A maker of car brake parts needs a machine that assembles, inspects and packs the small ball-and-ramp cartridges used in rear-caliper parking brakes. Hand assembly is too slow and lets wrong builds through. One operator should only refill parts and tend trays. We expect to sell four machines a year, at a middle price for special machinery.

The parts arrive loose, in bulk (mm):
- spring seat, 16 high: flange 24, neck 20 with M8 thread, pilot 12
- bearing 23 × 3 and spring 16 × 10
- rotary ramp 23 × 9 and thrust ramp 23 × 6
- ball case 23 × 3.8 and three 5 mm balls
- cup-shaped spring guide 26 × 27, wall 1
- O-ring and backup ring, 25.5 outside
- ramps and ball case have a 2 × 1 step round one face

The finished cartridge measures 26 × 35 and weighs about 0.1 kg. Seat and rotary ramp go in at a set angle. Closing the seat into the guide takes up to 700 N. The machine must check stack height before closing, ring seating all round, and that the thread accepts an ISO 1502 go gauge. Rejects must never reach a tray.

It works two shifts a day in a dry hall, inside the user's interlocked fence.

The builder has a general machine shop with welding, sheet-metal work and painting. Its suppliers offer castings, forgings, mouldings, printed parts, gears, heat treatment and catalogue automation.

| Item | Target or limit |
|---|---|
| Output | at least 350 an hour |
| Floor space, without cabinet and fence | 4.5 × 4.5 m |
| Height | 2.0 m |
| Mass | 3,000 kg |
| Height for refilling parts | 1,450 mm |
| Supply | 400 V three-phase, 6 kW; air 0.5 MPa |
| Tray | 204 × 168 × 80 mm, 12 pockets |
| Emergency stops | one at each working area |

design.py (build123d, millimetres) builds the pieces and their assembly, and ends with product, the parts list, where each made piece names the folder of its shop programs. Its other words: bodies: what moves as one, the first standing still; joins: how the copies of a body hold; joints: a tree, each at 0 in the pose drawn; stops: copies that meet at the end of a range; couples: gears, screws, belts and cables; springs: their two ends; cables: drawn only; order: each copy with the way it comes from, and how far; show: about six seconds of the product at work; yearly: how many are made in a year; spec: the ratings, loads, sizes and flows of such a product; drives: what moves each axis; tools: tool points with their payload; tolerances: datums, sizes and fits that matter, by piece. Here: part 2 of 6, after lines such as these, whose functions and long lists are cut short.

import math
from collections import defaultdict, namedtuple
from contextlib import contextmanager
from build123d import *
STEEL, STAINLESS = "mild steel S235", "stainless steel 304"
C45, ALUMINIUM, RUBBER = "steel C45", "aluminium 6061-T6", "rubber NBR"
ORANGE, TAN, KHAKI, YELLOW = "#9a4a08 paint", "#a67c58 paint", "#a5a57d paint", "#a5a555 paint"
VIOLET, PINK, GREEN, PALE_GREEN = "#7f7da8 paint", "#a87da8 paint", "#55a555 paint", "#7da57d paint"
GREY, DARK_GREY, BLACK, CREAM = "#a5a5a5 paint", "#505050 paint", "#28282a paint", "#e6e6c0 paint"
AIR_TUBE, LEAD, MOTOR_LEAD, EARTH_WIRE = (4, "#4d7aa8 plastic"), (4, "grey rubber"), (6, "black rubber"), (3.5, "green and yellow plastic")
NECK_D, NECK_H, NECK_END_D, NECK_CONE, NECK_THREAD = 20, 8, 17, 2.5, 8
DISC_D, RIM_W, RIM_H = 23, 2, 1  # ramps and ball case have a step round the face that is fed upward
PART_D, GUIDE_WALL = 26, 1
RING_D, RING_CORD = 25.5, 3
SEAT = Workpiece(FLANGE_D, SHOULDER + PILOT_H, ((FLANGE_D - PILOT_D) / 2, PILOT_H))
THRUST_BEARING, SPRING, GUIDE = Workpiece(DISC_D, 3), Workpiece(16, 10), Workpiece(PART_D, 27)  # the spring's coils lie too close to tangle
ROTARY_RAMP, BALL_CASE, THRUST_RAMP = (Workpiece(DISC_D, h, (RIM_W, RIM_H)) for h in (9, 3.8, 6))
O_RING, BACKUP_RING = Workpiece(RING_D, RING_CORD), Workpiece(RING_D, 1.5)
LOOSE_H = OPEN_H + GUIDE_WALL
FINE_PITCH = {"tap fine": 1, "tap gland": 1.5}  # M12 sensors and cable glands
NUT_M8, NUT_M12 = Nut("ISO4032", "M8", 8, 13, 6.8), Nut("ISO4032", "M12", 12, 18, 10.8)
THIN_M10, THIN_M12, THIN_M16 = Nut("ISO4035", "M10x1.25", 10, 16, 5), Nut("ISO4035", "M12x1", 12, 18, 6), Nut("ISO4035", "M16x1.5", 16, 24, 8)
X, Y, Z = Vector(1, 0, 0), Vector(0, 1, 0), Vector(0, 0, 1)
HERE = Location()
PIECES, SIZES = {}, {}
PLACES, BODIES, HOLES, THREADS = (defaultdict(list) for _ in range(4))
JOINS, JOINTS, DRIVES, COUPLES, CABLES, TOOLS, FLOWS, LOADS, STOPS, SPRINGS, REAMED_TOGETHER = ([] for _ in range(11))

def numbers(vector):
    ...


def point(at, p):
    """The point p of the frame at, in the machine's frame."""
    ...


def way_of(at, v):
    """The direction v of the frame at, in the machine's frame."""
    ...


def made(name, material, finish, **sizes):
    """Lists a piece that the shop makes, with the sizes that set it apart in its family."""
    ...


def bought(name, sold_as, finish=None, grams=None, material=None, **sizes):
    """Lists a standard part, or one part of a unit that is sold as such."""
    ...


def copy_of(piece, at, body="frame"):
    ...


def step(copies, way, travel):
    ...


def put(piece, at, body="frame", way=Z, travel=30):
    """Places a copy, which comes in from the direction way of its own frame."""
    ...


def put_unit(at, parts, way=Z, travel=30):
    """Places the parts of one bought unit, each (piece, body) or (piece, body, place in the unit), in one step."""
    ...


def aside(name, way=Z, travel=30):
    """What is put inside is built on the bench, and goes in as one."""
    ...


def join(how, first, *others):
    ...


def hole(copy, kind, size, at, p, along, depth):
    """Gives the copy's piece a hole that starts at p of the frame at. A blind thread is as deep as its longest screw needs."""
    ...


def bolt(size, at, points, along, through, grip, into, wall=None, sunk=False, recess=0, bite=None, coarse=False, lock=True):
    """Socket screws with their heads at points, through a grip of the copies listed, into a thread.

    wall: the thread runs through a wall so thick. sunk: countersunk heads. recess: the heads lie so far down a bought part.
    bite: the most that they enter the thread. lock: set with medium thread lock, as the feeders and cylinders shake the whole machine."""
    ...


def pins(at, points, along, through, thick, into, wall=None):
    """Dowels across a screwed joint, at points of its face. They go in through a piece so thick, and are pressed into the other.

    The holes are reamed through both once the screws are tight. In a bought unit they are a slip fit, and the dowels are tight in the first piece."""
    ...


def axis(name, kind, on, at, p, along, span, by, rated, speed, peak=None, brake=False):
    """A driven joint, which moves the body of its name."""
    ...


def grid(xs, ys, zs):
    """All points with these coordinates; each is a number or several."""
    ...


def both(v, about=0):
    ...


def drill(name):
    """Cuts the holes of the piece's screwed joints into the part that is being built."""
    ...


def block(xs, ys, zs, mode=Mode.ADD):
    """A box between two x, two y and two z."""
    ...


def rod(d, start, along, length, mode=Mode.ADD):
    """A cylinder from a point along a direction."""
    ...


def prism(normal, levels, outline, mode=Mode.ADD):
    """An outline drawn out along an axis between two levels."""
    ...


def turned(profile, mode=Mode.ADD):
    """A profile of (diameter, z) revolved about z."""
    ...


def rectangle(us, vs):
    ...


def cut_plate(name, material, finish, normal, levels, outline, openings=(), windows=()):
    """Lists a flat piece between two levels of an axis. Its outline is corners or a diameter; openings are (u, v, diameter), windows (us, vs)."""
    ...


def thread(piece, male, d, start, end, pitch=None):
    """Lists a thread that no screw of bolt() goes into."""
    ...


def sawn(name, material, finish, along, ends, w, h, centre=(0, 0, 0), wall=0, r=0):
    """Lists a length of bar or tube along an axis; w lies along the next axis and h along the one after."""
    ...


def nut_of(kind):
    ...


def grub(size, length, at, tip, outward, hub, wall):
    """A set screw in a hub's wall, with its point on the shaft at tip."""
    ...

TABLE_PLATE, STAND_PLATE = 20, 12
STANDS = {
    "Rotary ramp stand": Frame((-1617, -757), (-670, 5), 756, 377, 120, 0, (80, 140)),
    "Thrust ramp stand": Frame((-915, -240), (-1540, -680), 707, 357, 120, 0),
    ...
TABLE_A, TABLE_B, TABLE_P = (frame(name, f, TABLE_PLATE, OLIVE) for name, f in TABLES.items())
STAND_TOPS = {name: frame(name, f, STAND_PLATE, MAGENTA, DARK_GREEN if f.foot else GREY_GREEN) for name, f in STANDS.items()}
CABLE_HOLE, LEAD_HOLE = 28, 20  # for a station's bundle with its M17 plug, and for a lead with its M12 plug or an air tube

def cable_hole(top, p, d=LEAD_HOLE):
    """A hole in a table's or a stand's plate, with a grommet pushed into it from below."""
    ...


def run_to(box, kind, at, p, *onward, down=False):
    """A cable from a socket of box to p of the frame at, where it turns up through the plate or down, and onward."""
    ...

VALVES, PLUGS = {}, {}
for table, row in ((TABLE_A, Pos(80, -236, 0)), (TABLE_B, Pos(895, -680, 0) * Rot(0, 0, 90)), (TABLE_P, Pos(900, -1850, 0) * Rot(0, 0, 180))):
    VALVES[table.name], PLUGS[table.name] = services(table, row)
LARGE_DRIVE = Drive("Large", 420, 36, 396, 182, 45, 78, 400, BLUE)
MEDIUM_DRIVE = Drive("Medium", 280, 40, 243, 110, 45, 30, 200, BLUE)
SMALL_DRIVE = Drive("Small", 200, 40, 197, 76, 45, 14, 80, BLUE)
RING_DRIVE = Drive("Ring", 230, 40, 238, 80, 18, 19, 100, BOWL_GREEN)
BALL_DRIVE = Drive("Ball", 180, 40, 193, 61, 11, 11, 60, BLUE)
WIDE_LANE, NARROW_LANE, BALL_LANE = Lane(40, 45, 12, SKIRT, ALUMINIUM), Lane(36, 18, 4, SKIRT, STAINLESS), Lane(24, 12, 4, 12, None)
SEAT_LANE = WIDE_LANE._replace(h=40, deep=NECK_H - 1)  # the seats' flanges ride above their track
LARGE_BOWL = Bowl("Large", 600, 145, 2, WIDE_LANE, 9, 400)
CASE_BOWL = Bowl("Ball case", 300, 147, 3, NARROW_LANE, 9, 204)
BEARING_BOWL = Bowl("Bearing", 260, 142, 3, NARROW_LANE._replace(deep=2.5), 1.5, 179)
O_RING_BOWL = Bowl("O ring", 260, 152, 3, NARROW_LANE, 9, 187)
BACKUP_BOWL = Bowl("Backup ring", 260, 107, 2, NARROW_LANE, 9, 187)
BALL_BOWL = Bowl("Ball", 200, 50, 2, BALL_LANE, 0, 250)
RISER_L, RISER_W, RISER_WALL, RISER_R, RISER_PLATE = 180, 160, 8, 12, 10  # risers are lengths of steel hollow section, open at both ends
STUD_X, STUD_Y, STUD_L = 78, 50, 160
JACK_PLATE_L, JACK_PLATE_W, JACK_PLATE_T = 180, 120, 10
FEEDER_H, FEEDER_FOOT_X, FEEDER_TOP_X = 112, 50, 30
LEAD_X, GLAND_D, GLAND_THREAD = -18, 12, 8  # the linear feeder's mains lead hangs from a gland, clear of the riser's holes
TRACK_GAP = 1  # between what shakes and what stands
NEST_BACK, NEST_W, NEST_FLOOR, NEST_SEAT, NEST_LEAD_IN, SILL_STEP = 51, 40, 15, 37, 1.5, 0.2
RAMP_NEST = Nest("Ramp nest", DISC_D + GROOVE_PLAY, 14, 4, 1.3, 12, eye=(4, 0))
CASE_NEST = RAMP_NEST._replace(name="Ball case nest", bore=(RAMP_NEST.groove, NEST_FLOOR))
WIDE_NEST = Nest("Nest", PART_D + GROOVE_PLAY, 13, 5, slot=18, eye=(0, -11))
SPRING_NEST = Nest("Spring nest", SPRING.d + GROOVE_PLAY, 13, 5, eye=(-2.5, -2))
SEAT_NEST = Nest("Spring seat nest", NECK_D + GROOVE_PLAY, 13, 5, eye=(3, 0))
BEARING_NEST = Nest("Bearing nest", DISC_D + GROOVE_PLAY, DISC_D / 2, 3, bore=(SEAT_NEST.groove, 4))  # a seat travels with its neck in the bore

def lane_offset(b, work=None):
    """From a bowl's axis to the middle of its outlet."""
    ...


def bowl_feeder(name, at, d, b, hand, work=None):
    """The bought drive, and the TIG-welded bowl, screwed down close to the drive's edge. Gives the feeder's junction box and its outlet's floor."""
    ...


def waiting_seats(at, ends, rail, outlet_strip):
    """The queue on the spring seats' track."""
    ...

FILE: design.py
def feed_line(name, at, d, b, hand, work, nest, riser_x, section, nest_x, kind, riser_finish):
    """Riser, jacking studs, linear feeder, track and bowl feeder."""
    lane, (riser_w, riser_h) = SEAT_LANE if work is SEAT else b.lane, section
    top, on = d.top + b.h - b.drop - b.lane.deep + lane.deep, at * Pos(riser_x, hand * lane_offset(b, work), 0)
    riser = put(sawn(f"{'Riser' if riser_finish == KHAKI else 'Grey riser'} {riser_w}x{riser_h}", STEEL, riser_finish, "x", both(RISER_L / 2), riser_w, riser_h, (0, 0, riser_h / 2), RISER_WALL, RISER_R), on, travel=600)
    bolt(8, on, grid(both(42, -18), 0, -STAND_PLATE), Z, STAND_TOPS[name + " stand"], STAND_PLATE, riser, wall=RISER_WALL, bite=13)
    deck = riser_h + RISER_PLATE
    cap = put(cut_plate("Riser plate", STEEL, PINK, "z", (-RISER_PLATE, 0), rectangle(both(RISER_L / 2), both(RISER_W / 2))), on * Pos(0, 0, deck), travel=400)
    put(bought("Cable gland", f"GLAND M{GLAND_D}", "black plastic"), on * Pos(LEAD_X, 0, deck), travel=GLAND_THREAD + 2)
    hole(cap, "tap gland", GLAND_D, on, (LEAD_X, 0, deck), -Z, RISER_PLATE)
    thread(cap.piece, False, GLAND_D, (LEAD_X, 0, 0), (LEAD_X, 0, -RISER_PLATE), FINE_PITCH["tap gland"])
    spots, seat = grid(both(STUD_X), both(STUD_Y), 0), top - lane.h - FEEDER_H
    studs = [copy_of(bought("Jacking stud", f"ROD M8x{STUD_L}", "zinc steel", family="stud", size=8, length=STUD_L), on * Pos(x, y, riser_h - 12 + STUD_L)) for x, y, _ in spots]
    step(studs, Z, 30)

    def nuts(z):
        step([copy_of(nut_of(NUT_M8), on * Pos(x, y, z)) for x, y, _ in spots], Z, riser_h + STUD_L - z)

    nuts(deck)
    nuts(seat - JACK_PLATE_T - NUT_M8.h)
    at_seat = on * Pos(0, 0, seat)
    with aside(name + " linear feeder", travel=80):
        jack = put(cut_plate("Adjusting plate", STEEL, PINK, "z", (-JACK_PLATE_T, 0), rectangle(both(JACK_PLATE_L / 2), both(JACK_PLATE_W / 2))), at_seat)
        unit = put(bought("Linear feeder", "vibratory linear feeder 140, 230 V 25 VA, 100 Hz", PINK, 3600, "steel", family="linear_feeder"), at_seat)
        bolt(6, at_seat, grid(both(FEEDER_FOOT_X), 0, -JACK_PLATE_T), Z, jack, JACK_PLATE_T, unit)
    nuts(seat)
    for x, y, _ in spots:
        hole(riser, "tap through", 8, on, (x, y, riser_h), -Z, RISER_WALL)
        thread(riser.piece, False, 8, (x, y, riser_h), (x, y, riser_h - RISER_WALL))
        hole(cap, "clear", 8, on, (x, y, deck), -Z, RISER_PLATE)
        hole(jack, "clear", 8, on, (x, y, seat), -Z, JACK_PLATE_T)
    ends = (b.outlet + TRACK_GAP - riser_x, nest_x - nest.face - TRACK_GAP - riser_x)
    rail = put(made(f"{kind} track", lane.material, PALE_GREEN, family="track", lane=lane, ends=ends, nest=nest, work=work), on * Pos(0, 0, top))
    bolt(5, on, grid(both(FEEDER_TOP_X, -12), 0, top - lane.deep), -Z, rail, lane.h - lane.deep, unit, sunk=True, bite=8)
    box, strip = bowl_feeder(name, at, d, b, hand, work)
    cable_hole(STAND_TOPS[name + " stand"], point(on, (LEAD_X, 0, 0)))
    for piece, z, way, thick in ((riser, 0, Z, RISER_WALL), (riser, riser_h, -Z, RISER_WALL), (jack, seat, -Z, JACK_PLATE_T)):
        hole(piece, "plain", LEAD_HOLE, on, (LEAD_X, 0, z), way, thick)
    run_to(box, MOTOR_LEAD, on, (LEAD_X, 0, 0), ("frame", on, (LEAD_X, 0, 20), Z), ("frame", on, (LEAD_X, 0, seat), Z))
    if work is SEAT:
        waiting_seats(on * Pos(0, 0, top - lane.deep), ends, rail, strip)


def on_stand(name, x, y, heading):
    return Pos(x, y, STANDS[name + " stand"].top) * Rot(0, 0, heading)


LARGE_RISER, LOW_RISER, LONG_REACH, SHORT_REACH, SEATS_WAITING = (150, 250), (160, 80), 670, 635, 10
CASE_AT, BALL_STROKE, BALL_BOWL_AT = (-820, 330), 100, (-1065, 125)
# The ball bowl's outlet ends over the ball case track, one stroke of the ball head before the nest.
TO_BALLS = Vector(CASE_AT[0] - BALL_STROKE, CASE_AT[1]) - Vector(BALL_BOWL_AT)
BALL_PICK = round(math.sqrt(TO_BALLS.length ** 2 - lane_offset(BALL_BOWL) ** 2), 1)  # along the outlet
BALL_HEADING = math.degrees(math.atan2(TO_BALLS.Y, TO_BALLS.X) - math.atan2(lane_offset(BALL_BOWL), BALL_PICK))
BALL_FLOOR = STANDS["Ball stand"].top + BALL_DRIVE.top + BALL_BOWL.h - BALL_BOWL.drop - BALL_LANE.deep
# riser_x and nest_x: from the bowl's axis along the track
Feed = namedtuple("Feed", "x y heading drive bowl hand work nest riser_x riser nest_x kind finish", defaults=(KHAKI,))
FEEDS = {
    "Rotary ramp": Feed(-1320, -361, 0, LARGE_DRIVE, LARGE_BOWL, 1, ROTARY_RAMP, RAMP_NEST, 470, LARGE_RISER, LONG_REACH, "Long"),
    "Thrust ramp": Feed(-601, -1242, 90, LARGE_DRIVE, LARGE_BOWL, -1, THRUST_RAMP, RAMP_NEST, 470, LARGE_RISER, LONG_REACH, "Long"),
    "Spring guide": Feed(284.5, -1172, 90, LARGE_DRIVE, LARGE_BOWL, 1, GUIDE, WIDE_NEST, 470, LARGE_RISER, LONG_REACH, "Spring guide"),
    "Spring": Feed(-286, 1240, -90, LARGE_DRIVE, LARGE_BOWL, 1, SPRING, SPRING_NEST, 470, LARGE_RISER, LONG_REACH, "Spring"),
    "Spring seat": Feed(1387, 741.5, 180, LARGE_DRIVE, LARGE_BOWL, 1, SEAT, SEAT_NEST, 491, LARGE_RISER, SHORT_REACH, "Short", GREY),
    "Bearing": Feed(436, 950, -90, SMALL_DRIVE, BEARING_BOWL, -1, THRUST_BEARING, BEARING_NEST, 245, LOW_RISER, 493, "Bearing"),
    "Ball case": Feed(-1275, CASE_AT[1] + lane_offset(CASE_BOWL, BALL_CASE), 0, MEDIUM_DRIVE, CASE_BOWL, -1, BALL_CASE, CASE_NEST, 265, (140, 140), CASE_AT[0] + 1275, "Ball case"),
    "O ring": Feed(1678, -135.5, 180, RING_DRIVE, O_RING_BOWL, 1, O_RING, WIDE_NEST, 267, (160, 120), 508, "Ring"),
    "Backup ring": Feed(1678, -614.5, 180, RING_DRIVE, BACKUP_BOWL, -1, BACKUP_RING, WIDE_NEST, 267, LOW_RISER, 508, "Ring"),
}


def track_end(name, f):
    """The frame of a track's nest."""
    sunk = f.nest.sill + SILL_STEP if f.nest.sill else 0
    return on_stand(name, *f[:3]) * Pos(f.nest_x, f.hand * lane_offset(f.bowl, f.work), f.drive.top + f.bowl.h - f.bowl.drop - f.bowl.lane.deep - sunk)


ROTARY_RAMP_END, THRUST_RAMP_END, GUIDE_END, SPRING_END, SEAT_END, BEARING_END, CASE_END, O_RING_END, BACKUP_END = (track_end(*feed) for feed in FEEDS.items())


def feeders():
    for name, f in FEEDS.items():
        feed_line(name, on_stand(name, *f[:3]), *f[3:])
    bowl_feeder("Ball", on_stand("Ball", *BALL_BOWL_AT, BALL_HEADING), BALL_DRIVE, BALL_BOWL, 1)


# ================================================================ bought motion units
# A slide's frame: it moves along x, is screwed to what lies at +y, and carries its load at y = -h.
Axle = namedtuple("Axle", "kind bore w h screw grip stroke length")
AIR = 0.5  # MPa
SLIDE_SECTION = {6: (32, 20, 4, 8), 12: (50, 32, 5, 12), 16: (62, 40, 5, 20), 25: (88, 56, 6, 26)}  # width, height, screws and their grip
FULL_STROKE = {(12, 94): 40, (12, 186): 115}  # of the two slides that serve several strokes, by their adjusters
RODLESS_SECTION = {16: (75, 40, 4, 22), 20: (90, 46, 5, 30)}
CARRIAGE, END_BLOCK = {16: 60, 20: 70}, {16: 20, 20: 30}
END_PLATE, PISTON, PLAY = 8, 8, 0.05
SEAM_W, SEAM_DEEP = 1, 0.5  # where the parts of a bought unit meet


def thrust(bore, rod_d=0):
    """Newtons of a piston. A cylinder is rated by its weaker stroke, on the side of the rod."""
    return round(AIR * math.pi * (bore ** 2 - rod_d ** 2) / 4)


def slide(bore, stroke, length):
    return Axle("slide", bore, *SLIDE_SECTION[bore], stroke, length)


def rodless(bore, stroke):
    return Axle("rodless", bore, *RODLESS_SECTION[bore], stroke, stroke + CARRIAGE[bore] + 2 * END_BLOCK[bore])


def body_height(u):
    return round(0.64 * u.h)


def slide_body(name):
    """Twin-bore body, with switch grooves in its sides."""
    u = SIZES[name]["unit"]
    high, back = body_height(u), -u.length / 2
    with BuildPart() as part:
        block((back, -back - END_PLATE), (-high, 0), both(u.w / 2))
        for side in (-1, 1):
            rod(u.bore, (back + 5, -high / 2, side * u.w / 4), X, PISTON + u.stroke, Mode.SUBTRACT)
            rod(u.bore / 2 + 2 * PLAY, (back + 5, -high / 2, side * u.w / 4), X, u.length, Mode.SUBTRACT)
            block(both(back), both(1.5, -high / 2), both(2, side * u.w / 2), Mode.SUBTRACT)
        drill(name)
    return part.part


def slide_table(name):
    """Table, end plate, rods and pistons."""
    u = SIZES[name]["unit"]
    high, front = body_height(u), u.length / 2
    with BuildPart() as part:
        block(both(front), (-u.h, -high - 0.3), both(u.w / 2))
        block((front - END_PLATE + 0.3, front), (-u.h, -1), both(u.w / 2))
        for z in both(u.w / 4):
            rod(u.bore - 2 * PLAY, (5 - front, -high / 2, z), X, PISTON)
            rod(u.bore / 2, (5 - front, -high / 2, z), X, u.length - 6)
        for z in both(u.w / 2 - 2.5):
            block(both(front), both(SEAM_DEEP, -u.h), both(SEAM_W / 2, z), Mode.SUBTRACT)
        drill(name)
    return part.part


def rodless_rods(u):
    """Diameter and place of the guide rods and of the tube between them."""
    return [(u.bore - 4, z) for z in both(u.w / 2 - 10)] + [(u.bore + 2, 0)]


def absorber(at, along):
    """The end of a shock absorber, which also sets the stroke, and its lock nut."""
    rod(8, at, along, 12)
    with BuildSketch(Plane(at, z_dir=along)) as lock_nut:
        RegularPolygon(6, 6, major_radius=False)
    extrude(lock_nut.sketch, amount=4)


def rodless_body(name):
    u, up = SIZES[name]["unit"], SIZES[name]["up"]
    with BuildPart() as part:
        for side in (-1, 1):
            block((side * u.length / 2, side * (u.length / 2 - END_BLOCK[u.bore])), (2 - u.h, 0), both(u.w / 2))
            absorber((side * u.length / 2, -u.h / 2, up * (u.w / 2 - 14)), X * side)
            for z in (0, -up * (u.w / 2 - 14)):  # the tube's plug and a guide rod's screw
                rod(10, (side * u.length / 2, -u.h / 2, z), X * -side, 2, Mode.SUBTRACT)
        for d, z in rodless_rods(u):
            rod(d, (1 - u.length / 2, -u.h / 2, z), X, u.length - 2)
        rod(u.bore, (8 - u.length / 2, -u.h / 2, 0), X, u.length - 16, Mode.SUBTRACT)
        drill(name)
    return part.part


def rodless_carriage(name):
    u = SIZES[name]["unit"]
    with BuildPart() as part:
        block(both(CARRIAGE[u.bore] / 2), (-u.h, -2), both(u.w / 2))
        for d, z in rodless_rods(u):
            rod(d + 2 * PLAY, (-CARRIAGE[u.bore], -u.h / 2, z), X, 2 * CARRIAGE[u.bore], Mode.SUBTRACT)
        drill(name)
    return part.part


def air_axis(name, at, u, onto, wall, out=0, finish="aluminium", way=-Y, travel=30):
    """A slide table or rodless cylinder, screwed on from the front and drawn out by out. Gives its moving part."""
    twin = u.kind == "slide"
    title = f"{u.kind.capitalize()} {u.bore}x{u.stroke}x{u.length}" + {"aluminium": "", DARK_GREY: " dark", YELLOW: " yellow"}[finish]
    if twin:
        second, series, sold = "table", f"Slide {u.bore}x{u.length}", f"twin-piston air cylinder with slide table {u.bore} x {FULL_STROKE.get((u.bore, u.length), u.stroke)}, {u.length} long"
    else:
        second, series, sold = "carriage", f"Rodless {u.bore}", f"rodless air cylinder of {u.bore} bore, stroke to order, magnet coupled, on ball bushes and guide rods, with shock absorbers"
    sold += ", with stroke adjusters and reed switches"
    full = u.length * u.w * u.h / 1000
    grams = (round(1.4 * full), round(1.2 * full)) if twin else (round(0.9 * full), round(CARRIAGE[u.bore] * u.w * u.h / 400))
    fixed, moving = put_unit(at, [
        (bought(f"{title} body", sold, finish, grams[0], "aluminium", family=f"{u.kind}_body", unit=u, up=-1 if way_of(at, Z).Z < -0.5 else 1), onto.body),
        (bought(f"{series} {second}", sold, "aluminium", grams[1], "aluminium", family=f"{u.kind}_{second}", unit=u), name, Pos(out if twin else out - u.stroke / 2, 0, 0))], way, travel)
    if twin:
        bolt(u.screw, at, grid(both(min(u.length / 2 - 16, 60), -4), -u.grip, 0), Y, [fixed, moving], u.grip, onto, wall, recess=u.h - u.grip)
    else:
        spots = grid(both(u.length / 2 - END_BLOCK[u.bore] / 2), -u.grip, both(u.w / 5))
        bolt(u.screw, at, spots, Y, fixed, u.grip, onto, wall, recess=u.h - 2 - u.grip)
        for p in spots:
            hole(fixed, "plain", u.screw + 1.2, at, p, Y, u.grip)  # wide, for the long pitch
    push, pull = (2 * thrust(u.bore), 2 * thrust(u.bore, u.bore / 2)) if twin else (thrust(u.bore),) * 2
    axis(name, "slide", onto.body, at, (0, -body_height(u) / 2 if twin else -u.h / 2, 0), X, (-out, u.stroke - out), (fixed, moving), pull, 300 if twin else 400, peak=push)
    return moving


# A servo's frame: the flange lies on z = 0, the shaft points down.
Servo = namedtuple("Servo", "watts flange pilot circle shaft out length screw torque grams extra seams")
SERVO_200 = Servo(200, 60, 50, 70, 11, 30, 105, 4, 0.64, 900, "encoder", ())
SERVO_100 = Servo(100, 40, 30, 46, 8, 25, 140, 4, 0.32, 700, "encoder and 0.3 N m brake", (12, 62, 114))
SERVO_FLANGE_T, SHAFT_FLAT = 8, 0.5


def servo_screws(m):
    return both(round(m.circle / 2 / math.sqrt(2), 2))


def servo_stator(name):
    m = SIZES[name]["motor"]
    half = m.flange / 2
    with BuildPart() as part:
        block(both(half), both(half), (0, m.length))
        for x, y, _ in grid(both(half), both(half), 0):
            block(both(half - servo_screws(m)[1] + 5, x), both(half - servo_screws(m)[1] + 5, y), (SERVO_FLANGE_T, m.length), Mode.SUBTRACT)
        for z in m.seams:
            with BuildSketch(Plane.XY.offset(z)):
                Rectangle(m.flange, m.flange)
                Rectangle(m.flange - 2 * SEAM_DEEP, m.flange - 2 * SEAM_DEEP, mode=Mode.SUBTRACT)
            extrude(amount=SEAM_W, mode=Mode.SUBTRACT)
        for z in m.seams[1:]:  # covers of the brake's and the encoder's terminals
            block(both(7), (half, half + 4), (z + 5, z + 21))
        rod(m.pilot, (0, 0, 0), -Z, 3)
        rod(half + 1, (0, 0, 14), Z, 50, Mode.SUBTRACT)
        rod(m.shaft + 2 * PLAY, (0, 0, -3), Z, 84, Mode.SUBTRACT)
        rod(half + 1, (0, 0, 78), Z, 6, Mode.SUBTRACT)
        drill(name)
    return part.part


def servo_rotor(name):
    """Shaft with a flat, magnets and encoder disc."""
    m = SIZES[name]["motor"]
    with BuildPart() as part:
        rod(m.shaft, (0, 0, -m.out), Z, m.out + 81)
        rod(m.flange / 2, (0, 0, 14.1), Z, 49.8)
        rod(m.flange / 2, (0, 0, 80), Z, 2)
        block(both(m.shaft), (-m.shaft, SHAFT_FLAT - m.shaft / 2), (-m.out, -8), Mode.SUBTRACT)
    return part.part


def servo(m, at, onto, wall, turns, finish="#7d7a78 paint"):
    """A servo motor, screwed down on its flange. Its rotor belongs to the body turns."""
    sold = f"AC servo motor {m.watts} W, {m.torque} N m, 3000 rpm, {m.flange} mm flange, with {m.extra}"
    stator, rotor = put_unit(at, [
        (bought(f"Servo {m.watts} W stator", sold, finish, round(0.8 * m.grams), "aluminium", family="servo_stator", motor=m), onto.body),
        (bought(f"Servo {m.watts} W rotor", sold, "steel", round(0.2 * m.grams), "steel", family="servo_rotor", motor=m), turns)], travel=70)
    bolt(m.screw, at, grid(servo_screws(m), servo_screws(m), SERVO_FLANGE_T), -Z, stator, SERVO_FLANGE_T, onto, wall)
    return stator, rotor


# A gripper's frame: its back lies on z = 0, the fingers point down and close along x.
GRIP_W, GRIP_T, GRIP_L, GRIP_SCREWS, GRIP_STROKE, GRIP_PINION = 28, 17, 34, 9.5, 4, 4
JAW_X, JAW_END, FINGER_T, FINGER_W, FINGER_END, FINGER_BEVEL, GRIP_POINT = PART_D / 2 + 1, 47, 4, 8, 74, 2, 70
FINGER_SCREWS, FINGER_SCREW_L = (-38, -44), 10
FINGER_OUTLINE = [(JAW_X, -GRIP_L - 1), (JAW_X + FINGER_T, -GRIP_L - 1), (JAW_X + FINGER_T, FINGER_BEVEL / math.tan(math.radians(30)) - FINGER_END), (JAW_X + FINGER_T - FINGER_BEVEL, -FINGER_END), (JAW_X, -FINGER_END)]
GRIP_SOLD = "rack-and-pinion parallel gripper, air cylinder of 10 bore, 8 stroke, with two reed switches"

# Fingers, each to suit its part
# end: from the gripper's back to the tip; outline: (y, z); xs: inner and outer face; recess, relief: (x, ys, zs) that are milled from the inner face;
# arcs: (radius, depth) in the tip, round the part's axis when the jaws are shut; pad: (xs, ys, zs) of a rubber pad that is glued on
Finger = namedtuple("Finger", "name end outline xs recess arcs pad relief", defaults=(None, (JAW_X, JAW_X + FINGER_T), None, (), None, None))
FINGER_ROOT, FINGER_GAP, THICK_FINGER, OPEN_SIDE = -GRIP_L - 1, 0.5, (JAW_X, JAW_X + 6), 14
LIP_OUT, LIP_T, LIP_PLAY, PAD_L, PAD_T = 2.5, 2.2, 0.3, 16, 3
HELD_H = LOOSE_H - NECK_H + 2 * LIP_PLAY  # between two lips: from under the seat's flange to over the spring guide
FLIP_PICK, SOFT_POINT, LONG_END = 20, 61, 98  # a flipper's gripper over its nest's floor; the middle of a soft finger's pad


def blade(end, w=FINGER_W):
    return rectangle(both(w / 2), (-end, FINGER_ROOT))


def cross_blade(ys):
    """A blade with a cross bar at the gripping point, which reaches to these two y."""
    half, (tip_z, root_z) = FINGER_W / 2, both(FINGER_W / 2, -GRIP_POINT)
    shoulder = [(ys[1], root_z), (half, root_z)] * (ys[1] > half)
    return [(half, FINGER_ROOT), (-half, FINGER_ROOT), (-half, root_z), (ys[0], root_z), (ys[0], tip_z), (ys[1], tip_z), *shoulder]


FLAT_FINGER = Finger("Finger", FINGER_END)
LONG_FINGER = Finger("Long finger", LONG_END, blade(LONG_END))
SPRING_FINGER = LONG_FINGER._replace(pad=((JAW_X - PAD_T, JAW_X), both(FINGER_W / 2), (-LONG_END, PAD_L - LONG_END)))
SOFT_FINGER = Finger("Padded finger", GRIP_POINT, blade(GRIP_POINT), THICK_FINGER, (JAW_X + PAD_T, both(OPEN_SIDE), (-GRIP_POINT - 6, PAD_L / 2 + 1 - SOFT_POINT)),
                     pad=((JAW_X, JAW_X + PAD_T), both(FINGER_W / 2), both(PAD_L / 2, -SOFT_POINT)))
# Its leg reaches down to the thrust ramp. Turned over, only the pad touches: the leg stands clear of the stack below.
CRANKED_FINGER = Finger("Cranked finger", FINGER_END, cross_blade((FINGER_GAP - FLIP_PICK, FINGER_W / 2)), pad=((JAW_X - 1.5, JAW_X), (FINGER_GAP - FLIP_PICK, THRUST_RAMP.h - FINGER_GAP - FLIP_PICK), both(FINGER_W / 2, -GRIP_POINT)))
# Hook and tee fingers shut the loose stack in between two lips, so that it can be carried and turned over.
HOOK_END = 81
HOOK_FINGER = Finger("Hook finger", HOOK_END, blade(HOOK_END), THICK_FINGER, (JAW_X + LIP_OUT, both(OPEN_SIDE), (LIP_T - HOOK_END, LIP_T + HELD_H - HOOK_END)))
TEE_FINGER = Finger("Tee finger", FINGER_END, cross_blade(both(HELD_H / 2 + LIP_T)), THICK_FINGER, (JAW_X + LIP_OUT, both(HELD_H / 2), both(10, -GRIP_POINT)))
# Shut, two ring fingers are a split pusher sleeve: its counterbore keeps the ring round, and its shoulder pushes it over the neck's cone.
# Open, the sleeve passes the fitted rings and the spring guide, and a tongue above it lands on the neck's end.
RING_PINCH, SLEEVE_PLAY, SLEEVE_X, SLEEVE_L, TONGUE_X = 0.1, 0.15, JAW_X - 2, NECK_H + 7, 6
RING_FINGER = Finger("Ring finger", FINGER_END, blade(FINGER_END, WIDE_NEST.slot - 2), (TONGUE_X, JAW_X + FINGER_T), (JAW_X, both(OPEN_SIDE), (-JAW_END - 1, FINGER_ROOT + 6)),
                     ((NECK_D / 2 + SLEEVE_PLAY, SLEEVE_L), (RING_D / 2 - RING_PINCH, RING_CORD - FINGER_GAP)), relief=(SLEEVE_X, both(OPEN_SIDE), (-FINGER_END - 6, SLEEVE_L - FINGER_END)))


def make_gripper_body():
    with BuildPart() as part:
        block(both(GRIP_W / 2), both(GRIP_T / 2), (-GRIP_L, 0))
        block(both(12), both(5 + PLAY), (-32 - PLAY, -26 + PLAY), Mode.SUBTRACT)
        for x in both(10 - GRIP_STROKE / 2):
            block(both(2 + GRIP_STROKE / 2, x), both(3 + PLAY), (-GRIP_L, -30), Mode.SUBTRACT)
        rod(10, (0, 0, -8), -Z, 14, Mode.SUBTRACT)
        rod(2 + 2 * PLAY, (0, 0, -23.5 + PLAY), -Z, 10 + 2 * PLAY, Mode.SUBTRACT)
        drill("Gripper body")
    return part.part


def make_gripper_jaw():
    with BuildPart() as part:
        block((-6, 12), (GRIP_PINION / 2 + PLAY, 5), (-32, -26))
        block((8, 12), (0, 3), (-GRIP_L - 1, -30))
        block((8, JAW_X), both(FINGER_W / 2), (-JAW_END, -GRIP_L - 0.3))
        drill("Gripper jaw")
    return part.part


def make_gripper_pinion():
    """Lies between the jaws' racks, and keeps them centred."""
    with BuildPart() as part:
        turned([(0, -33.5), (2, -33.5), (2, -32), (GRIP_PINION, -32), (GRIP_PINION, -26), (2, -26), (2, -23.5), (0, -23.5)])
    return part.part


def fit_finger(kind, at, jaw, other_side):
    """A finger with its pad. The two cranked fingers are one plate, whose leg points the same way on both jaws."""
    thick, flip = kind.xs[1] - JAW_X, kind is CRANKED_FINGER and other_side

    def place(xs):
        return at * Pos(sum(xs), 0, 0) * Rot(0, 0, 180) if flip else at

    piece = made(kind.name, C45, "blackened steel", **({"family": "shaped_finger", "finger": kind} if kind.outline else {}))
    if kind.pad:
        corner, (t, w, long) = [a for a, _ in kind.pad], [b - a for a, b in kind.pad]
        with aside(f"{jaw.body} finger", way_of(at, X), 10):
            finger = put(piece, place(kind.xs), jaw.body)
            pad = copy_of(cut_plate(f"Finger pad {w:g}x{long:g}", RUBBER, "black rubber", "x", (0, t), rectangle((0, w), (0, long))), place(kind.pad[0]) * Pos(*corner), jaw.body)
            step([pad], way_of(at, -X), 5)
        join("glue", finger, pad)
    else:
        finger = put(piece, at, jaw.body, X, 10)
    bolt(3, at, grid(kind.xs[1], 0, FINGER_SCREWS), -X, finger, thick, jaw, wall=6, bite=FINGER_SCREW_L - thick)


def gripper(name, at, body, finger, way=-Z, travel=12):
    """A gripper with its two fingers, open. Gives its body, which the caller screws on."""
    sides = ((name + " jaw", HERE), (name + " second jaw", Rot(0, 0, 180)))
    jaw = bought("Gripper jaw", GRIP_SOLD, "steel", 6, "steel")
    with aside(name + " gripper", way_of(at, way), travel):
        case, pinion, *jaws = put_unit(at, [
            (bought("Gripper body", GRIP_SOLD, "aluminium", 45, "aluminium"), body),
            (bought("Gripper pinion", GRIP_SOLD, "steel", 1, "steel"), name + " pinion"),
            *((jaw, moves, turn) for moves, turn in sides)])
        for k, (held, (_, turn)) in enumerate(zip(jaws, sides)):
            fit_finger(finger, at * turn, held, k)
    axis(sides[0][0], "slide", body, at, (0, 0, -29), -X, (0, GRIP_STROKE), (case, jaws[0]), 17, 40)
    JOINTS.append({**JOINTS[-1], "name": sides[1][0], "moves": sides[1][0], "axis": numbers(way_of(at, X))})
    JOINTS.append({"name": pinion.body, "type": "hinge", "on": body, "moves": pinion.body, "at": JOINTS[-1]["at"], "axis": numbers(way_of(at, Z))})
    per_degree = math.radians(GRIP_PINION / 2)
    COUPLES.append({"follows": pinion.body, "drive": sides[0][0], "ratio": 1 / per_degree, "between": [pinion.name, jaws[0].name], "unit": True})
    COUPLES.append({"follows": sides[1][0], "drive": pinion.body, "ratio": per_degree, "between": [jaws[1].name, pinion.name], "unit": True})
    return case


def make_finger():
    with BuildPart() as part:
        prism("y", both(FINGER_W / 2), FINGER_OUTLINE)
        drill("Finger")
    return part.part


def shaped_finger(name):
    kind = SIZES[name]["finger"]
    with BuildPart() as part:
        prism("x", kind.xs, kind.outline)
        for x, ys, zs in filter(None, (kind.recess, kind.relief)):
            block((kind.xs[0], x), ys, zs, Mode.SUBTRACT)
        for r, deep in kind.arcs:
            rod(2 * r, (GRIP_STROKE, 0, -kind.end), Z, deep, Mode.SUBTRACT)
        drill(name)
    return part.part


# A rotary actuator's frame: it turns about y, its flange lies on y = 0 and its body at +y.
ROTARY_W, ROTARY_H, ROTARY_FRONT, ROTARY_BACK, FLANGE_SCREW_X, FLANGE_SCREW_Z = 80, 46, 8, 54, 10, 4
ROTARY_SOLD = "rack-and-pinion air rotary actuator, 180 degrees, 1 N m, with two outside shock absorbers of 0.16 J and two reed switches"


def make_rotary_actuator_body():
    with BuildPart() as part:
        block(both(ROTARY_W / 2), (ROTARY_FRONT, ROTARY_BACK), both(ROTARY_H / 2))
        chamfer(part.edges().filter_by(Axis.X), 2)
        rod(12 + 2 * PLAY, (0, ROTARY_FRONT, 0), Y, 40, Mode.SUBTRACT)
        rod(19, (0, 22, 0), Y, 16, Mode.SUBTRACT)
        for z in both(14):
            rod(12, (-26, 30, z), X, 52, Mode.SUBTRACT)
            absorber((ROTARY_W / 2, 18, z), X)
        drill("Rotary actuator body")
    return part.part


def make_rotary_actuator_flange():
    with BuildPart() as part:
        rod(30, (0, 0, 0), Y, ROTARY_FRONT - 0.3)
        rod(12, (0, 0, 0), Y, 46)
        rod(18, (0, 22.1, 0), Y, 15.8)
        drill("Rotary actuator flange")
    return part.part


# The small rotary table hangs under the ball case nest, whose frame it shares
TURNTABLE_W, TURNTABLE_H, TURNTABLE_SCREWS = 28, 18, 16
TURNTABLE_SOLD = f"vane air rotary actuator with table {DISC_D}, 180 degrees, 0.1 N m, with two reed switches"


def make_turntable_body():
    with BuildPart() as part:
        with BuildSketch(Plane.XY.offset(-NEST_FLOOR)):
            SlotOverall(NEST_W, TURNTABLE_W, rotation=90)
        extrude(amount=-TURNTABLE_H)
        rod(6 + 2 * PLAY, (0, 0, -NEST_FLOOR), -Z, 16, Mode.SUBTRACT)
        rod(18 + 2 * PLAY, (0, 0, -NEST_FLOOR - 4 + PLAY), -Z, 9 + 2 * PLAY, Mode.SUBTRACT)
        drill("Turntable body")
    return part.part


def make_turntable_rotor():
    with BuildPart() as part:
        rod(DISC_D, (0, 0, 0), -Z, NEST_FLOOR - 0.3)
        rod(6, (0, 0, 0), -Z, NEST_FLOOR + 15.5)
        rod(18, (0, 0, -NEST_FLOOR - 4), -Z, 9)
    return part.part


# A camera's frame: it looks along +z from the front of its body; the side that is screwed on lies at +y.
CAMERA, CAMERA_L, LENS_D, LENS_L, LIGHT_D, LIGHT_BORE, LIGHT_H = 29, 42, 28, 44, 80, 40, 25


def make_camera():
    with BuildPart() as part:
        block(both(CAMERA / 2), both(CAMERA / 2), (-CAMERA_L, 0))
        chamfer(part.edges().filter_by(Axis.Z), 2)
        turned([(0, 0), (22, 0), (22, 5), (LENS_D, 5), (LENS_D, 18), (25, 18), (25, 22), (LENS_D, 22), (LENS_D, LENS_L), (22, LENS_L), (22, LENS_L - 3), (0, LENS_L - 2)])
        drill("Camera")
    return part.part


def make_ring_light():
    with BuildPart() as part:
        turned([(LIGHT_BORE, 0), (LIGHT_D, 0), (LIGHT_D, LIGHT_H), (LIGHT_D - 6, LIGHT_H), (LIGHT_BORE, LIGHT_H - 12)])
        drill("Ring light")
    return part.part


# Ball bearing 6001
BEARING_BORE, BEARING_D, BEARING_W = 12, 28, 8
JOURNAL, BEARING_SEAT, WHEEL_SEAT = BEARING_BORE - 0.01, BEARING_D - 0.02, BEARING_D - 0.01


def make_bearing_inner_ring():
    with BuildPart() as part:
        turned(rectangle((BEARING_BORE, 17.1), (0, BEARING_W)))
    return part.part

def make_bearing_outer_ring():
    with BuildPart() as part:
        turned([(17.2, 0.3), (24, 0.3), (24, 0), (BEARING_D, 0), (BEARING_D, BEARING_W), (24, BEARING_W), (24, BEARING_W - 0.3), (17.2, BEARING_W - 0.3)])
    return part.part


def bearing(at, axle, wheel, travel=20):
    """A ball bearing that stands on z = 0 of at and is pressed into its wheel from +z. Its inner ring slides onto the axle."""
    _, outer = put_unit(at, [(bought("Bearing inner ring", "BEARING 6001", "steel"), axle.body), (bought("Bearing outer ring", "BEARING 6001", "steel"), wheel.body)], Z, travel)
    join("press", wheel, outer)


# ================================================================ what the stations are built from
# A station's frame: origin on the floor under its head, x along its traverse, +y toward its post.
# Plate thicknesses, screws, cable holes, cables and air tubes
WEB, GUSSET, POST_FOOT, POST_W, POST_D, POST_HOLE = 10, 8, 12, 80, 80, 50
GUSSET_HEIGHTS = (188, 233, 261, 343, 387, 423)  # the orange posts share these; some end a little under the post's top
PILLAR, PILLAR_FOOT, PILLAR_FOOT_L = 40, 10, 104
ADAPTER = 10
SHELF, BRACKET_W, BRACKET_FRONT, BRACKET_BACK, BRACKET_H, BRACKET_RIB = 8, 38, 32, 34, 62, 6
PILOT_PLAY = 0.4
HUB_D, HUB_TOP, HUB_END, SHAFT_PLAY = 30, -10, -30, 0.02
PICKUP_W, PICKUP_T, PICKUP_L, PICKUP_BORE_Z, PICKUP_SEAT = 30, 24, 60, 14, 46
SENSOR_D, SENSOR_PITCH, SENSOR_THREAD, SENSOR_L, SENSOR_GAP = 12, FINE_PITCH["tap fine"], 26, 34, 0.5
SENSORS = {"Arrival sensor": "capacitive sensor, flush, range 4", "Spot sensor": "optical sensor with background suppression, spot 1, range 30"}
SPOT_BLIND = 5  # the optical sensor sees nothing nearer
STOP_SCREW, STOP_THREAD, STOP_HEAD, STOP_OUT = 8, 25, 8, 20  # the last: from the tapped face to its tip
CLAMP_SCREW_X, CLAMP_T, CLAMP_DOWN, CABLE_PITCH, SLACK = 24, 10, 100, 6, 20
POST_NAMES = {ORANGE: "Post", TAN: "Tan post"}
ALIKE = {"O ring": "Ring loader", "Backup ring": "Ring loader"}  # stations that share their pieces


def top_of(table):
    return round(table.place.position.Z)


def make_cable_clamp():
    with BuildPart() as part:
        block(both(CLAMP_SCREW_X + 5), (0, CLAMP_T), both(6))
        block(both(3 * CABLE_PITCH + 1), (0, CABLE_PITCH + 0.2), both(6), Mode.SUBTRACT)
        drill("Cable clamp")
    return part.part


def post(name, at, table, top, finish=ORANGE, w=POST_W, deep=POST_D, crown=30, outline=None, rib_top=None, rib_deep=None, more=None, rails=False, hole_y=POST_HOLE):
    """Foot, web and two tapered gussets, MIG welded. The web's face lies on y = 0 of at. Gives the web."""
    base, family, rib_deep = top_of(table) + SMALL_RAIL.block_h * rails, POST_NAMES[finish], rib_deep or deep
    on, high = at * Pos(0, 0, base + POST_FOOT), (rib_top or top) - base - POST_FOOT
    if finish == ORANGE and deep == POST_D:
        high = max(h for h in GUSSET_HEIGHTS if h <= high)
    blocks = post_rails(at * Pos(0, 0, top_of(table)), table, deep) if rails else []
    with aside(name + " post", travel=500):
        foot = put(cut_plate(f"{family} foot {w}x{deep}", STEEL, finish, "z", (-POST_FOOT, 0), rectangle(both(w / 2), (0, deep)), [(0, hole_y, CABLE_HOLE)]), on)
        web = put(cut_plate(f"{ALIKE.get(name, name)} post web", STEEL, finish, "y", (0, WEB), outline or rectangle(both(w / 2), (0, top - base - POST_FOOT))), on)
        rib = cut_plate(f"{family} gusset {high}x{rib_deep}", STEEL, finish, "x", both(GUSSET / 2), [(WEB, 0), (rib_deep, 0), (crown, high), (WEB, high)])
        ribs = [copy_of(rib, on * Pos(x, 0, 0)) for x in both(w / 2 - GUSSET / 2)]
        step(ribs, way_of(at, Y), 30)
        join("weld", foot, web, *ribs)
        join("weld", web, *ribs)
        if more:
            more(web)
        seat = on * Pos(0, WEB, high - CLAMP_DOWN)
        clamp = put(bought("Cable clamp", "flat cable clamp for six cables, foam lined", "aluminium", 10, "aluminium"), seat, way=Y)
        bolt(4, seat, grid(both(CLAMP_SCREW_X), CLAMP_T, 0), -Y, clamp, CLAMP_T, web, wall=WEB)
    if rails:
        for carriage in blocks:
            bolt(4, carriage.place, grid(both(SMALL_RAIL.holes), both(SMALL_RAIL.holes), SMALL_RAIL.block_h + POST_FOOT), -Z, foot, POST_FOOT, carriage, bite=4)
        post_lock(at * Pos(0, deep, top_of(table)), table, foot)
    else:
        bolt(8, on, grid(both(w / 2 - 20), (WEB + 23, deep - 13), 0), -Z, foot, POST_FOOT, table, wall=TABLE_PLATE, bite=13, coarse=True)
        pins(on, grid(both(w / 2 - 16), POST_HOLE, -POST_FOOT), -Z, foot, POST_FOOT, table, TABLE_PLATE)
    RISERS[web.name] = (at, table, top, seat.position.Z, hole_y, [])
    cable_hole(table, point(at, (0, hole_y, 0)), CABLE_HOLE)
    return web


# Profile rails: width, height and length; a carriage's length, width and height, and half the pitch of its screws
Rail = namedtuple("Rail", "w h length block_l block_w block_h holes")
LARGE_RAIL, SMALL_RAIL = Rail(28, 26, 1360, 97, 60, 42, 20), Rail(15, 12.5, 420, 57, 34, 24, 13)
POST_RAILS_X, LOCK_T = 40, 12


def rail_section(r, play):
    w, waist = r.w / 2 + play, round(r.h / 9)
    half = [(w, 0), (w, r.h - 5 * waist), (w - waist, r.h - 4 * waist), (w - waist, r.h - 3 * waist), (w, r.h - 2 * waist), (w, r.h + play)]
    return half + [(-x, z) for x, z in reversed(half)]


def profile_rail(name):
    r = SIZES[name]["rail"]
    with BuildPart() as part:
        prism("y", both(r.length / 2), rail_section(r, 0))
        drill(name)
    return part.part


def rail_carriage(name):
    r = SIZES[name]["rail"]
    under = round(r.block_h / 7)
    with BuildPart() as part:
        block(both(r.block_w / 2), both(round(0.36 * r.block_l)), (under, r.block_h))
        block(both(r.block_w / 2 - 1), both(r.block_l / 2), (under, r.block_h - 1))
        prism("y", both(r.block_l), rail_section(r, PLAY), Mode.SUBTRACT)
        drill(name)
    return part.part


def post_rails(at, table, deep):
    """Two rails, on which a post is drawn back for service. Gives their carriages."""
    r, blocks, ys = SMALL_RAIL, [], both(deep / 4, deep / 2)
    sold = f"profile rail 15, {r.length} long, with two carriages, 8 kN"
    for x in both(POST_RAILS_X):
        rail, *two = put_unit(at * Pos(x, 0, 0), [
            (bought("Post rail", sold, "blackened steel", 520, "bearing steel", family="profile_rail", rail=r), "frame", Pos(0, r.length / 2, 0)),
            *((bought("Post rail carriage", sold, "blackened steel", 150, "bearing steel", family="rail_carriage", rail=r), "frame", Pos(0, y, 0)) for y in ys)])
        bolt(4, at, grid(x, (deep / 2, *range(r.length - 20, deep, -60)), 7), -Z, rail, 7, table, wall=TABLE_PLATE, recess=r.h - 7, bite=9)
        blocks += two
    return blocks


def post_lock(at, table, foot):
    """The block that a post on rails is screwed to in its working place."""
    high = SMALL_RAIL.block_h + POST_FOOT
    lock = put(cut_plate("Post lock", STEEL, YELLOW, "y", (0, LOCK_T), rectangle(both(22), (0, high + 4))), at)
    bolt(6, at, grid(both(12), LOCK_T / 2, -TABLE_PLATE), Z, table, TABLE_PLATE, lock, bite=15)
    bolt(6, at, grid(both(12), LOCK_T, high - POST_FOOT / 2), -Y, lock, LOCK_T, foot)


RISERS = {}


def cable_x(k):
    """The place of a post's cable k in its clamp."""
    return CABLE_PITCH * (k // 2 + 0.5) * (-1) ** k


def up_post(web, kind, *onward, until=None):
    """A cable that comes through the table and climbs the back of a post, through its clamp."""
    at, table, top, clamp_z, y, laid = RISERS[web.name]
    spot, x = Vector(7, 0).rotate(Axis.Z, 60 * len(laid)), cable_x(len(laid))
    laid.append(kind)
    climb = [(spot.X, y + spot.Y, top_of(table) + POST_FOOT + 4), *grid(x, WEB + CABLE_PITCH / 2 + 0.1, both(7, clamp_z)), (x, WEB + 12, clamp_z + 42), (x, WEB + 12, (until or top) - 10)]
    run_to((VALVES if kind is AIR_TUBE else PLUGS)[table.name], kind, at, (spot.X, y + spot.Y, 0), *(("frame", at, p, Z) for p in climb), *onward)


def over_post(web, kind, high, *onward):
    """A cable that goes on over the post's top at the height high, toward its station."""
    at, *_, laid = RISERS[web.name]
    up_post(web, kind, ("frame", at, (cable_x(len(laid)), -8, high), -Y), *onward, until=high - 20)


def bow(web, kind, high, travel, first, *onward):
    """A cable that arches from the post's top to a point that travels. The arch holds the slack for the far end of the strokes."""
    at, *_, laid = RISERS[web.name]
    start, end = point(at, (cable_x(len(laid)), WEB + 12, high - 10)), point(first[1], first[2])
    near = (end - start).length
    far = max((end + move - start).length for move in (Vector(), travel, Z * travel.Z)) + SLACK
    crest = (start + end) / 2 + Z * (math.sqrt(far ** 2 - near ** 2) / 2 + 3 * len(laid))
    up_post(web, kind, ("frame", HERE, crest, Vector(end.X - start.X, end.Y - start.Y)), first, *onward, until=high)


def from_table(table, kind, at, p, *onward, d=LEAD_HOLE):
    """A cable that comes through a hole of its own in the table."""
    spot = point(at, p)
    cable_hole(table, spot, d)
    run_to((VALVES if kind is AIR_TUBE else PLUGS)[table.name], kind, at, p, ("frame", HERE, (spot.X, spot.Y, top_of(table) + 16), Z), *onward)


def pillar(name, at, table, top, finish=VIOLET, way=Z):
    """A square bar, welded on a foot whose screws lie along y."""
    on = at * Pos(0, 0, top_of(table) + PILLAR_FOOT)
    with aside(f"{name} pillar {len(PLACES[name + ' pillar']) + 1}", way, 500 if way == Z else 150):
        foot = put(cut_plate("Pillar foot", STEEL, VIOLET, "z", (-PILLAR_FOOT, 0), rectangle(both(PILLAR / 2), both(PILLAR_FOOT_L / 2))), on)
        stem = put(sawn(f"{name} pillar", STEEL, finish, "z", (0, round(top - on.position.Z, 1)), PILLAR, PILLAR), on)
        join("weld", foot, stem)
    bolt(8, on, grid(0, both(PILLAR_FOOT_L / 2 - 13), 0), -Z, foot, PILLAR_FOOT, table, wall=TABLE_PLATE, bite=15, coarse=True)
    pins(on, [(s * (PILLAR / 2 - 6), s * (PILLAR_FOOT_L / 2 - 7), -PILLAR_FOOT) for s in (-1, 1)], -Z, foot, PILLAR_FOOT, table, TABLE_PLATE)
    return stem


def make_stop_screw():
    with BuildPart() as part:
        turned([(0, 0), (10, 0), (10, -3), (STOP_SCREW, -3), (STOP_SCREW, -STOP_HEAD - STOP_THREAD), (0, -STOP_HEAD - STOP_THREAD)])
        with BuildSketch(Plane.XY.offset(-3)):
            RegularPolygon(NUT_M8.flats / 2, 6, major_radius=False)
        extrude(amount=3 - STOP_HEAD)
    return part.part


def stop_screw(at, into, wall=None):
    """A hard stop with its lock nut. A lift's end plate lands on its tip, at the origin of at, where the head sets down short of its stroke"""
    name = bought("Stop screw", f"stop screw M{STOP_SCREW} x {STOP_THREAD} with hexagon head and polyurethane tip", "zinc steel", 15, "steel")
    thread(name, True, STOP_SCREW, (0, 0, -STOP_HEAD), (0, 0, -STOP_HEAD - STOP_THREAD))
    with aside(f"hard stop {len(PLACES[name]) + 1}", travel=STOP_HEAD + STOP_THREAD - STOP_OUT + 1):
        put(name, at)
        put(nut_of(NUT_M8), at * Pos(0, 0, -STOP_OUT), way=-Z)
    hole(into, "tap through" if wall else "tap", STOP_SCREW, at, (0, 0, -STOP_OUT), -Z, wall or 20)


def level(at):
    """The frame at, let down onto the floor."""
    return Pos(0, 0, -at.position.Z) * at


def lead_in(d, top, deep):
    """Opens a pocket's mouth by a cone."""
    turned([(0, top - deep), (d, top - deep), (d + 2 * deep * math.tan(math.radians(LEAD_IN_ANGLE)), top), (0, top)], Mode.SUBTRACT)


def nest(name):
    """Takes the foremost part off a track"""
    s = SIZES[name]["nest"]
    with BuildPart() as part:
        block((-s.face, NEST_BACK), both(NEST_W / 2), (-NEST_FLOOR, s.wall))
        rod(s.groove, (0, 0, 0), Z, s.wall, Mode.SUBTRACT)
        block((-s.face, 0), both(s.groove / 2), (s.sill, s.wall), Mode.SUBTRACT)
        if s.sill:
            lead_in(s.groove, s.wall, NEST_LEAD_IN)
        if s.slot:
            block(both(s.slot / 2), both(NEST_W / 2), (0, s.wall), Mode.SUBTRACT)
        if s.bore:
            rod(s.bore[0], (0, 0, 0), -Z, s.bore[1], Mode.SUBTRACT)
        drill(name)
    return part.part


def sensor_hole(copy, at, wall):
    """The fine thread of a sensor that looks along +z of at, at the face z = 0."""
    hole(copy, "tap fine", SENSOR_D, at, (0, 0, 0), -Z, wall)
    own = copy.place.inverse() * at
    thread(copy.piece, False, SENSOR_D, point(own, (0, 0, 0)), point(own, (0, 0, -wall)), SENSOR_PITCH)


def arrival_sensor(at, wall, name="Arrival sensor", body="frame", gap=SENSOR_GAP):
    """Screwed in from behind until it lies gap under the face z = 0 of at, and locked by its nut. Gives the place of its lead"""
    sensor = bought(name, f"M12 x 1 {SENSORS[name]}, short body, 24 V PNP", "nickel", 20, "brass", family="barrel_sensor")
    thread(sensor, True, SENSOR_D, (0, 0, -1), (0, 0, -SENSOR_THREAD), SENSOR_PITCH)
    put(sensor, at * Pos(0, 0, -gap), body, -Z, wall + 2)
    put(nut_of(THIN_M12), at * Pos(0, 0, -wall - THIN_M12.h), body, -Z, SENSOR_L - wall + 2)
    return at * Pos(0, 0, -gap - SENSOR_L)


def optical_arrival_sensor(at, wall):
    """For what is thin and no metal: the rings and the trays"""
    return arrival_sensor(at, wall, "Spot sensor", gap=SPOT_BLIND)


def nest_block(kind, at, body):
    return put(made(kind.name, C45, VIOLET, family="nest", nest=kind), at, body)


def screw_nest(copy, onto, wall=None):
    top = SIZES[copy.piece]["nest"].wall
    bolt(5, copy.place, grid(NEST_SEAT, both(10), top), -Z, copy, NEST_FLOOR + top, onto, wall, sunk=True, bite=12)


def barrel_sensor(name):
    with BuildPart() as part:
        turned([(0, 0), (SENSOR_D - 2, 0), (SENSOR_D, -1), (SENSOR_D, -SENSOR_THREAD), (SENSOR_D - 2, -SENSOR_THREAD), (SENSOR_D - 2, 4 - SENSOR_L), (6, -SENSOR_L), (0, -SENSOR_L)])
    return part.part


def fixed_nest(name, kind, at, table, at_edge=True, way=Z, sensor=arrival_sensor):
    """A nest on a pillar, with the sensor under its part's rim that tells of its arrival. At a table's edge the lead comes up inside the top rail."""
    stem, (x, y) = pillar(name, level(at) * Pos(NEST_SEAT, 0, 0), table, at.position.Z - NEST_FLOOR, way=way), kind.eye
    with aside(f"{kind.name} {len(PLACES[kind.name]) + 1}", travel=SENSOR_L + 10):
        copy = nest_block(kind, at, "frame")
        sensor_hole(copy, at * Pos(x, y, 0), NEST_FLOOR)
        tail = sensor(at * Pos(x, y, 0), NEST_FLOOR)
    screw_nest(copy, stem)
    beside = PILLAR / 2 + 8
    round_pillar = [("frame", tail, (NEST_SEAT - x, beside - y, -16), -X), ("frame", tail, (0, 10 - y, -16), -Y)] * at_edge
    from_table(table, LEAD, at, (NEST_SEAT + beside + 8, beside, 0) if at_edge else (0, y, 0), *round_pillar, ("frame", tail, (0, 0, 0), Z))


# A fixture's pocket: its diameter, its lead-in, and the slot that a tee finger's lip dips into
Pocket = namedtuple("Pocket", "name d lead_in slot")
POCKET_PLAY, POCKET_DEEP, LEAD_IN_ANGLE, LIP_SLOT_DEEP, LIP_SLOT_END = 0.4, 5, 30, 3, 29
NECK_POCKET, GUIDE_POCKET = Pocket("Fixture", NECK_D + POCKET_PLAY, 1, 0), Pocket("Line fixture", PART_D + POCKET_PLAY, 3.5, 14)
FIXTURE_W, FIXTURE_H, FIXTURE_TAIL, FIXTURE_SEAT, FIXTURE_PITCH = 44, 21, 66, 46, 10
FIXTURE_FLOOR = FIXTURE_H - POCKET_DEEP


def fixture_block(name):
    """Holds one cartridge in a round pocket with a lead-in cone; the pocket's floor is the origin."""
    pocket = SIZES[name]["pocket"]
    with BuildPart() as part:
        with BuildSketch(Plane.XY.offset(-FIXTURE_FLOOR)):
            Circle(FIXTURE_W / 2)
            Rectangle(FIXTURE_TAIL, FIXTURE_W, align=(Align.MAX, Align.CENTER))
        extrude(amount=FIXTURE_H)
        rod(pocket.d, (0, 0, 0), Z, POCKET_DEEP, Mode.SUBTRACT)
        lead_in(pocket.d, POCKET_DEEP, pocket.lead_in)
        if pocket.slot:
            with BuildSketch(Plane.XY.offset(-LIP_SLOT_DEEP)):
                SlotOverall(2 * LIP_SLOT_END, pocket.slot)
            extrude(amount=FIXTURE_H, mode=Mode.SUBTRACT)
        drill(name)
    return part.part


def fixture(pocket, at, onto, wall=None):
    """A fixture on two screws and two dowels; its tail points to -x."""
    copy = put(made(pocket.name, C45, PALE_GREEN, family="fixture_block", pocket=pocket), at, onto.body, travel=12)
    hole(copy, "plain", 10, at, (0, 0, 0), -Z, FIXTURE_FLOOR)
    pins(at, grid(-FIXTURE_SEAT, both(FIXTURE_PITCH + 2), -FIXTURE_FLOOR), -Z, copy, FIXTURE_H, onto, wall)
    bolt(5, at, grid(both(FIXTURE_PITCH, -FIXTURE_SEAT), 0, POCKET_DEEP), -Z, copy, FIXTURE_H, onto, wall, sunk=True)
    return copy


def carriage_screws(u):
    """Half the pitch along and across a unit of the screws in its moving part."""
    return 18, min(round(0.3 * u.w), 18)


def nest_shuttle(name, kind, at, target, table, legs, aside_by=0, finish=VIOLET, air_side=-1):
    """A rodless cylinder that lies under a nest and carries it from the frame at to the point target.

    The nest is the track's escapement: the PLC runs bowl and linear feeder only while its reed switch says that it is home.
    It has no sensor for its part, and is fed for a set time"""
    move = Vector(*target, at.position.Z) - at.position
    u, thick = rodless(16, round(move.length)), 20
    under = at.position.Z - NEST_FLOOR
    seat = point(at, (NEST_SEAT, 0, 0))
    line = Pos(seat.X, seat.Y, 0) * Rot(0, 0, math.degrees(math.atan2(move.Y, move.X)))
    bed_top = under - thick - u.h
    stems = [pillar(name, line * Pos(x, aside_by, 0) * Rot(0, 0, 90), table, bed_top - ADAPTER, finish) for x in legs]
    on = line * Pos(u.stroke / 2, aside_by, bed_top)
    bed = put(cut_plate(f"{name} bed", ALUMINIUM, VIOLET, "z", (-ADAPTER, 0), rectangle(both(u.length / 2), both(u.w / 2))), on, travel=400)
    for x, stem in zip(legs, stems):
        bolt(6, on, grid(x - u.stroke / 2, both(10), 0), -Z, bed, ADAPTER, stem, sunk=True)
    moving = air_axis(name.lower() + " shuttle", on * Rot(-90, 0, 0), u, bed, ADAPTER)
    end, out = u.length / 2 - END_BLOCK[u.bore] / 2, air_side * (u.w / 2 + 24)
    from_table(table, AIR_TUBE, on, (end, out, 0), ("frame", on, (end, out, -4), Z), ("frame", on, (end, air_side * u.w / 2, u.h / 2), Y * -air_side))
    on, back = line * Pos(0, 0, under), 14 if kind is CASE_NEST else 28
    saddle = put(cut_plate(f"{name} saddle", ALUMINIUM, PALE_GREEN, "z", (-thick, 0), rectangle((-back, 28), (min(aside_by, 0) - 28, max(aside_by, 0) + 28 - 10 * bool(aside_by)))), on, moving.body)
    bolt(4, on, grid((max(7 - back, -18), 18), both(18, aside_by), 0), -Z, saddle, thick, moving, sunk=True, bite=5)
    if kind is not CASE_NEST:
        return screw_nest(nest_block(kind, at, saddle.body), saddle, thick)
    with aside(kind.name, travel=40):
        copy = nest_block(kind, at, saddle.body)
        case, rotor = put_unit(at, [(bought("Turntable body", TURNTABLE_SOLD, "aluminium", 45, "aluminium"), saddle.body), (bought("Turntable rotor", TURNTABLE_SOLD, "aluminium", 25, "aluminium"), "ball case turntable")], -Z)
        bolt(3, at, grid(0, both(TURNTABLE_SCREWS), 3 - NEST_FLOOR - TURNTABLE_H), Z, case, TURNTABLE_H - 3, copy, recess=3, bite=10)
    screw_nest(copy, saddle, thick)
    axis(rotor.body, "hinge", saddle.body, at, (0, 0, -NEST_FLOOR), Z, (0, 180), (case, rotor), 0.1, 360)
    port = (0, -NEST_W / 2, -NEST_FLOOR - TURNTABLE_H / 2)  # its tube comes up half way along the stroke, so that it reaches both ends
    from_table(table, AIR_TUBE, on, (u.stroke / 2, -90, 0), (saddle.body, at, Vector(port) - Y * 35, Y), (saddle.body, at, port, Y))


# ---------------------------------------------------------------- heads
# Each is screwed on a lift's table, which lies depth behind its axis; seat: up to the middle of those screws; port: its air port.
# Its origin is its gripper's back, or a suction head's face.
Head = namedtuple("Head", "build depth seat port")


def servo_bracket(name, at, table, turn=HERE, more=None):
    """Shelf, back and two gussets, TIG welded, with the servo on it. The shelf's top is z = 0 of at."""
    body, back_y = table.body, (BRACKET_BACK, BRACKET_BACK + SHELF)
    with aside(name + " bracket", way_of(at, -Y), 20):
        shelf = put(cut_plate("Motor shelf", ALUMINIUM, KHAKI, "z", (-SHELF, 0), rectangle(both(BRACKET_W), (-BRACKET_FRONT - 2, back_y[1])), [(0, 0, SERVO_200.pilot + PILOT_PLAY)]), at, body)
        back = put(cut_plate("Motor bracket back", ALUMINIUM, KHAKI, "y", back_y, rectangle(both(BRACKET_W), (0, BRACKET_H))), at, body)
        rib = cut_plate("Motor bracket gusset", ALUMINIUM, KHAKI, "x", both(BRACKET_RIB / 2), [(-BRACKET_FRONT, 0), (BRACKET_BACK, 0), (BRACKET_BACK, BRACKET_H), (BRACKET_BACK - 6, BRACKET_H), (-BRACKET_FRONT, 6)])
        ribs = [copy_of(rib, at * Pos(x, 0, 0), body) for x in both(BRACKET_W - BRACKET_RIB / 2)]
        step(ribs, Z, 20)
        join("weld", shelf, back, *ribs)
        join("weld", back, *ribs)
        if more:
            more(shelf)
    bolt(4, at, grid(both(16), BRACKET_BACK, both(14, BRACKET_H / 2)), Y, back, SHELF, table, sunk=True)
    return servo(SERVO_200, at * turn, shelf, SHELF, name + " turn")


def turn_axis(name, at, motor, span):
    axis(name + " turn", "hinge", motor[0].body, at, (0, 0, 0), Z, span, motor, SERVO_200.torque, 1800, peak=3 * SERVO_200.torque)


def on_shaft(at, hub, z, d, m=SERVO_200):
    """Locks a hub of diameter d on the flat of a servo's shaft."""
    grub(4, 5, at, (0, SHAFT_FLAT - m.shaft / 2, z), -Y, hub, (d - m.shaft) / 2 + SHAFT_FLAT)


def make_gripper_hub():
    with BuildPart() as part:
        turned(HUB_PROFILE)
        drill("Gripper hub")
    return part.part


HUB_BORE = SERVO_200.shaft + SHAFT_PLAY
HUB_PROFILE = [(HUB_BORE, HUB_END), (HUB_D - 1, HUB_END), (HUB_D, HUB_END + 0.5), (HUB_D, HUB_TOP - 0.5), (HUB_D - 1, HUB_TOP), (HUB_BORE + 1, HUB_TOP), (HUB_BORE, HUB_TOP - 0.5)]


def turning_head(name, at, table, finger, turn=HERE):
    at = at * Pos(0, 0, -HUB_END)
    motor = servo_bracket(name, at, table, turn)
    with aside(name + " hand", -Z, 21):
        hub = hub_gripper(name, at * turn, name + " turn", finger)
    on_shaft(at * turn, hub, (HUB_TOP + HUB_END) / 2, HUB_D)
    turn_axis(name, at, motor, (-180, 180))


def cross_turning_head(name, at, table, finger):
    """A turning head whose jaws, at home, close across the track."""
    turning_head(name, at, table, finger, Rot(0, 0, 90))
